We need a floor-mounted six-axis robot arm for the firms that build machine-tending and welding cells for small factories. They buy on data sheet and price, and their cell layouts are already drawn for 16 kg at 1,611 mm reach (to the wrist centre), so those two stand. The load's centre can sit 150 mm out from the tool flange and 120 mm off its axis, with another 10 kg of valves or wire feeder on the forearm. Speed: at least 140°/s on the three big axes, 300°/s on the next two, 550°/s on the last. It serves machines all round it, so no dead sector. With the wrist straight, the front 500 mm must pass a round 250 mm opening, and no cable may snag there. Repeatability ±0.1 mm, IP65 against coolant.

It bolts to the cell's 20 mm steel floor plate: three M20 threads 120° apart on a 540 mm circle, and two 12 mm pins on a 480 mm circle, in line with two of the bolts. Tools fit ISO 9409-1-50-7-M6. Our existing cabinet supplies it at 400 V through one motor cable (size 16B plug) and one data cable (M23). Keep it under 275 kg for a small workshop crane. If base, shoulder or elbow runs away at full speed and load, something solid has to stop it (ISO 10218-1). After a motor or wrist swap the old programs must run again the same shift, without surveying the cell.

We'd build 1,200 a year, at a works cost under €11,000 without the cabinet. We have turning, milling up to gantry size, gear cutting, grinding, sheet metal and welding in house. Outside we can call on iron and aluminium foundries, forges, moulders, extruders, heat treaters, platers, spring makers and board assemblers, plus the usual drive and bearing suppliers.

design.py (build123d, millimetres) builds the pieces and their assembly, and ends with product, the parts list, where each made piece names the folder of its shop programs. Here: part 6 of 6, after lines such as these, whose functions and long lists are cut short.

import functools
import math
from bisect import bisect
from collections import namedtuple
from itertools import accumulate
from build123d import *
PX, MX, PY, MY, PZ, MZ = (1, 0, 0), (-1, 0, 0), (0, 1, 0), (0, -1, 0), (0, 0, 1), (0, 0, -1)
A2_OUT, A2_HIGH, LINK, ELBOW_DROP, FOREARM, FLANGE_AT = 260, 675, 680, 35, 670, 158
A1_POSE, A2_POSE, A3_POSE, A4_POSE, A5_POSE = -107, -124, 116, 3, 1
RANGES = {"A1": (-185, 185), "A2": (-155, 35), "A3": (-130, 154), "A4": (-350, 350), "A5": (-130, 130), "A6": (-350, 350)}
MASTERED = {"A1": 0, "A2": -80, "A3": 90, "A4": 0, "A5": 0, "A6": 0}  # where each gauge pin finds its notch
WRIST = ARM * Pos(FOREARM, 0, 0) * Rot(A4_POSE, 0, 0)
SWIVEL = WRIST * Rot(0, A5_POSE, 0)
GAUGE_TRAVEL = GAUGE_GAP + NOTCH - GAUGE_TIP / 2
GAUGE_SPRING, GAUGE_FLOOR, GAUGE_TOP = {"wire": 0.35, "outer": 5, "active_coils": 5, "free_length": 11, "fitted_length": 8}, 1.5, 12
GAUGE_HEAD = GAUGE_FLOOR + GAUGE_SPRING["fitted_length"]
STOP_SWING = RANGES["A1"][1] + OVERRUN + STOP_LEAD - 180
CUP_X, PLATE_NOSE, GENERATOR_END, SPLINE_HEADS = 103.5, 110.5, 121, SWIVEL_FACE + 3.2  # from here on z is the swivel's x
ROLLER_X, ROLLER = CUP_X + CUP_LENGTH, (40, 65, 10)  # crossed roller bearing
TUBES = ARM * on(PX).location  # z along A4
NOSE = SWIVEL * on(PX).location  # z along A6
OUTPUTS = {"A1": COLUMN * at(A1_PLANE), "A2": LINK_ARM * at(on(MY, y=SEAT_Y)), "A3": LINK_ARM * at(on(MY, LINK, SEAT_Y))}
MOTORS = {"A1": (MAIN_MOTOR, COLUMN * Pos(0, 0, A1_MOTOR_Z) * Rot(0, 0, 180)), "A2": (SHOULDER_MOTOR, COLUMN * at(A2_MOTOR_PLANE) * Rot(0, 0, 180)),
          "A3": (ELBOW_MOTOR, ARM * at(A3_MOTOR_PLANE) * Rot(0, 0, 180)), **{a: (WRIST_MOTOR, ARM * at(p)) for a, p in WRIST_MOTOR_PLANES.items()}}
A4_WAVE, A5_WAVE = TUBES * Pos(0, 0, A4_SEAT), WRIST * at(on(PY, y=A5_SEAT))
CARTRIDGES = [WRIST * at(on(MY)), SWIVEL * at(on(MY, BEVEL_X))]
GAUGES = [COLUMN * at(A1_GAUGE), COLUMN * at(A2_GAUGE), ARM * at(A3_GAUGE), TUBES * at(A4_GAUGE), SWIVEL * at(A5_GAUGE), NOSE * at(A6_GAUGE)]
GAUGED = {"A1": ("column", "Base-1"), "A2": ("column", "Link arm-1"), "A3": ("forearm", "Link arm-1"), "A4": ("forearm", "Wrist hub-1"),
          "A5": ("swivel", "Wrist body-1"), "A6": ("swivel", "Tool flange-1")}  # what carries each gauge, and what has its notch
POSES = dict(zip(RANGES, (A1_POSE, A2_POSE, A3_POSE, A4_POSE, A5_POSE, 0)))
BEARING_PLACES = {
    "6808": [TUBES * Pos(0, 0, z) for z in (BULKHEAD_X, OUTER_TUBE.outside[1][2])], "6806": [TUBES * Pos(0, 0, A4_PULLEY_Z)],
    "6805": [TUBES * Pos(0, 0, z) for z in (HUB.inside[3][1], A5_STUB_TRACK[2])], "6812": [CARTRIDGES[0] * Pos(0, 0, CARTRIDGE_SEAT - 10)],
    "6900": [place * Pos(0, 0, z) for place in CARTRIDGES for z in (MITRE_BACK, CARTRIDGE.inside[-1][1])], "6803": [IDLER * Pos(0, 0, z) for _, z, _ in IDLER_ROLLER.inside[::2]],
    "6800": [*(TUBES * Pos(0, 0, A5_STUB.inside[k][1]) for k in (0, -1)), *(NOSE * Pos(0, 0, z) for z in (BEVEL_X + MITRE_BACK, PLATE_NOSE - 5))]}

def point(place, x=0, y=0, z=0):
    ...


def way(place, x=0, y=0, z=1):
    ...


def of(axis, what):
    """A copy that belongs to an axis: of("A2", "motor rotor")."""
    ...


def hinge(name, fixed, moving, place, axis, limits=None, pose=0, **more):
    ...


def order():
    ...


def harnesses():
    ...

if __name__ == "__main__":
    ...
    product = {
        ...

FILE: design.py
        # The ranges are the controller's, which also keeps the folded arm off the base; buffers stand 1.5 degrees beyond those of A1 to A3, and 0.5 beyond that of A5.
        "joints": [
            hinge("A1", "base", "column", OUTPUTS["A1"], MZ, RANGES["A1"], A1_POSE),
            hinge("A2", "column", "link arm", OUTPUTS["A2"], MZ, RANGES["A2"], A2_POSE),
            hinge("A3", "link arm", "forearm", OUTPUTS["A3"], MZ, RANGES["A3"], A3_POSE),
            hinge("A4", "forearm", "wrist", A4_WAVE, PZ, RANGES["A4"], A4_POSE),
            hinge("A5", "wrist", "swivel", WRIST, PY, RANGES["A5"], A5_POSE),
            hinge("A6", "swivel", "flange", NOSE * Pos(0, 0, ROLLER_X), PZ, RANGES["A6"]),
            hinge("trailing stop", "base", "trailing stop", OUTPUTS["A1"], PZ, (-STOP_SWING, STOP_SWING)),
            *(hinge(f"{a} rotor", fixed, f"{a} rotor", MOTORS[a][1], axis) for a, fixed, axis in (("A1", "column", MZ), ("A2", "column", PZ), ("A3", "forearm", PZ), ("A4", "forearm", MZ), ("A5", "forearm", MZ))),
            hinge("A4 shaft", "forearm", "A4 shaft", TUBES, PZ),
            hinge("A5 input", "wrist", "A5 input", A5_WAVE, PZ),
            hinge("A5 shaft", "wrist", "A5 shaft", WRIST, PX),
            hinge("A6 input", "swivel", "A6 input", NOSE * Pos(0, 0, CUP_X), PZ),
            hinge("idler", "swivel", "idler", BEARING_PLACES["6803"][0], PZ),  # turned by the belt's back, with no couple
            hinge("A6 belt shaft", "swivel", "A6 belt shaft", CARTRIDGES[1], MZ),
            hinge("A6 cross shaft", "wrist", "A6 cross shaft", WRIST, PY),
            hinge("A6 shaft", "wrist", "A6 shaft", WRIST, PX),
            *({"name": f"{a} gauge pin", "type": "slide", "on": body, "moves": f"{a} gauge pin", "at": point(place), "axis": way(place, *MZ), "range": [0, GAUGE_TRAVEL],
               "after": {a: MASTERED[a] - POSES[a]}} for (a, (body, _)), place in zip(GAUGED.items(), GAUGES)),
        ],
        "couples": [
            *({"follows": f"{a} rotor", "drive": a, "ratio": ratio, "between": [of(a, "reducer pinion"), of(a, "reducer output")], "unit": True} for a, ratio in (("A1", 120), ("A2", 121), ("A3", -121))),
            {"follows": "A4 shaft", "drive": "A4", "ratio": -80, "between": ["Wave reducer input-1", "Wave reducer output-1"], "unit": True},
            {"follows": "A4 rotor", "drive": "A4 shaft", "between": ["Motor pulley-1", "A4 pulley-1"], "belt": "Arm belt-1"},
            {"follows": "A5 input", "drive": "A5", "ratio": -80, "between": ["Wave reducer input-2", "Wave reducer output-2"], "unit": True},
            {"follows": "A5 shaft", "drive": "A5 input", "ratio": 1, "between": ["A5 pinion-1", "A5 gear-1"]},
            {"follows": "A5 rotor", "drive": "A5 shaft", "between": ["Motor pulley-2", "A5 pulley-1"], "belt": "Arm belt-2"},  # it also turns with A4
            {"follows": "A6 input", "drive": "A6", "ratio": -50, "between": ["Wave generator-1", "Flexspline-1"], "unit": True},
            {"follows": "A6 belt shaft", "drive": "A6 input", "ratio": 1, "between": ["Left mitre gear-2", "Mitre gear-2"]},
            {"follows": "A6 cross shaft", "drive": "A6 belt shaft", "between": ["Wrist pulley-1", "Wrist pulley-2"], "belt": "Wrist belt-1"},
            {"follows": "A6 shaft", "drive": "A6 cross shaft", "ratio": -1, "between": ["Mitre gear-1", "Left mitre gear-1"]},
        ],
        "followers": [{"joint": "trailing stop", "between": ["Trailing stop-1", "Column-1"], "pushed": True}],
        "stops": [*({"joint": "trailing stop", "at": side * STOP_SWING, "between": ["Trailing stop-1", f"Base buffer-{k}"]} for k, side in ((1, -1), (2, 1))),
                  *({"joint": f"{a} gauge pin", "at": travel, "between": pair} for k, (a, (_, notched)) in enumerate(GAUGED.items(), 1)
                    for travel, pair in ((0, [f"Gauge clip-{k}", f"Gauge cartridge-{k}"]), (GAUGE_TRAVEL, [f"Gauge pin-{k}", notched])))],
        "springs": [{"copy": f"Gauge spring-{k + 1}", "from": [body, point(GAUGES[k], z=GAUGE_FLOOR)], "to": [f"{a} gauge pin", point(GAUGES[k], z=GAUGE_HEAD)]} for k, (a, (body, _)) in enumerate(GAUGED.items())],
        # A1 to A3: motor x ratio x 0.8; A4 to A6: the reducers' ratings, which their motors exceed.
        "drives": [{"joint": a, "by": [of(a, "motor stator"), of(a, "motor rotor")], "rated": rated, "peak": peak, "speed": speed, "brake": True, **more} for a, rated, peak, speed, more in (
            ("A1", 810, 2150, 156, {}), ("A2", 1060, 2150, 156, {}), ("A3", 385, 1000, 156, {}),
            ("A4", 63, 137, 330, {}), ("A5", 63, 137, 330, {"with": "A4"}), ("A6", 25, 56, 615, {"with": "A4"}))],
        "tools": [{"on": "Tool flange-1", "at": point(SWIVEL, FLANGE_AT), "payload_kg": 16}],
        # Supply, all from the controller's cabinet, which also holds the stop circuit; a stop cuts the amplifiers and drops the brakes:
        #   six servo amplifiers, 400 V, through the power socket: A1 6 A (16 peak), A2 7.8 A (16), A3 3 A (8), A4 to A6 1.6 A (4), one screened motor cable each
        #   each amplifier is fused, and trips on its motor's current and winding temperature
        #   six brake outputs, 24 V, 0.8 A at most, on two cores of each motor cable; protective earth on a third, and on leads to base, socket lid, link arm and forearm
        #   24 V, 0.5 A and RS-485 through the data socket to the resolver board, J7; its J1 to J6 serve each motor's resolver and temperature sensor
        "harnesses": harnesses(),
        "order": order(),
        "show": [
            {"move": {"A1": 40, "A2": 70, "A3": -35, "A5": 62}, "seconds": 1.2},
            {"move": {"A1": 40, "A2": 84, "A3": -38, "A5": 51, "A6": 90}, "seconds": 0.7},
            {"move": {"A1": 110, "A2": 30, "A3": -30, "A4": 90, "A5": -70, "A6": 0}, "seconds": 1.3},
            {"move": {"A1": 190, "A2": 65, "A3": -55, "A4": 180, "A5": -85, "A6": -180}, "seconds": 1.3},
            {"move": {"A1": 0, "A2": 0, "A3": 0, "A4": 0, "A5": 0, "A6": 0}, "seconds": 2},
        ],
        "stands": False,
        "mounted": ["Base-1"],
        "part_of": "robot cell with a steel floor plate",
        "spec": {"grams": 246000, "volts": 400, "mates": [["Tool flange-1", "PCD 50"]]},
    }
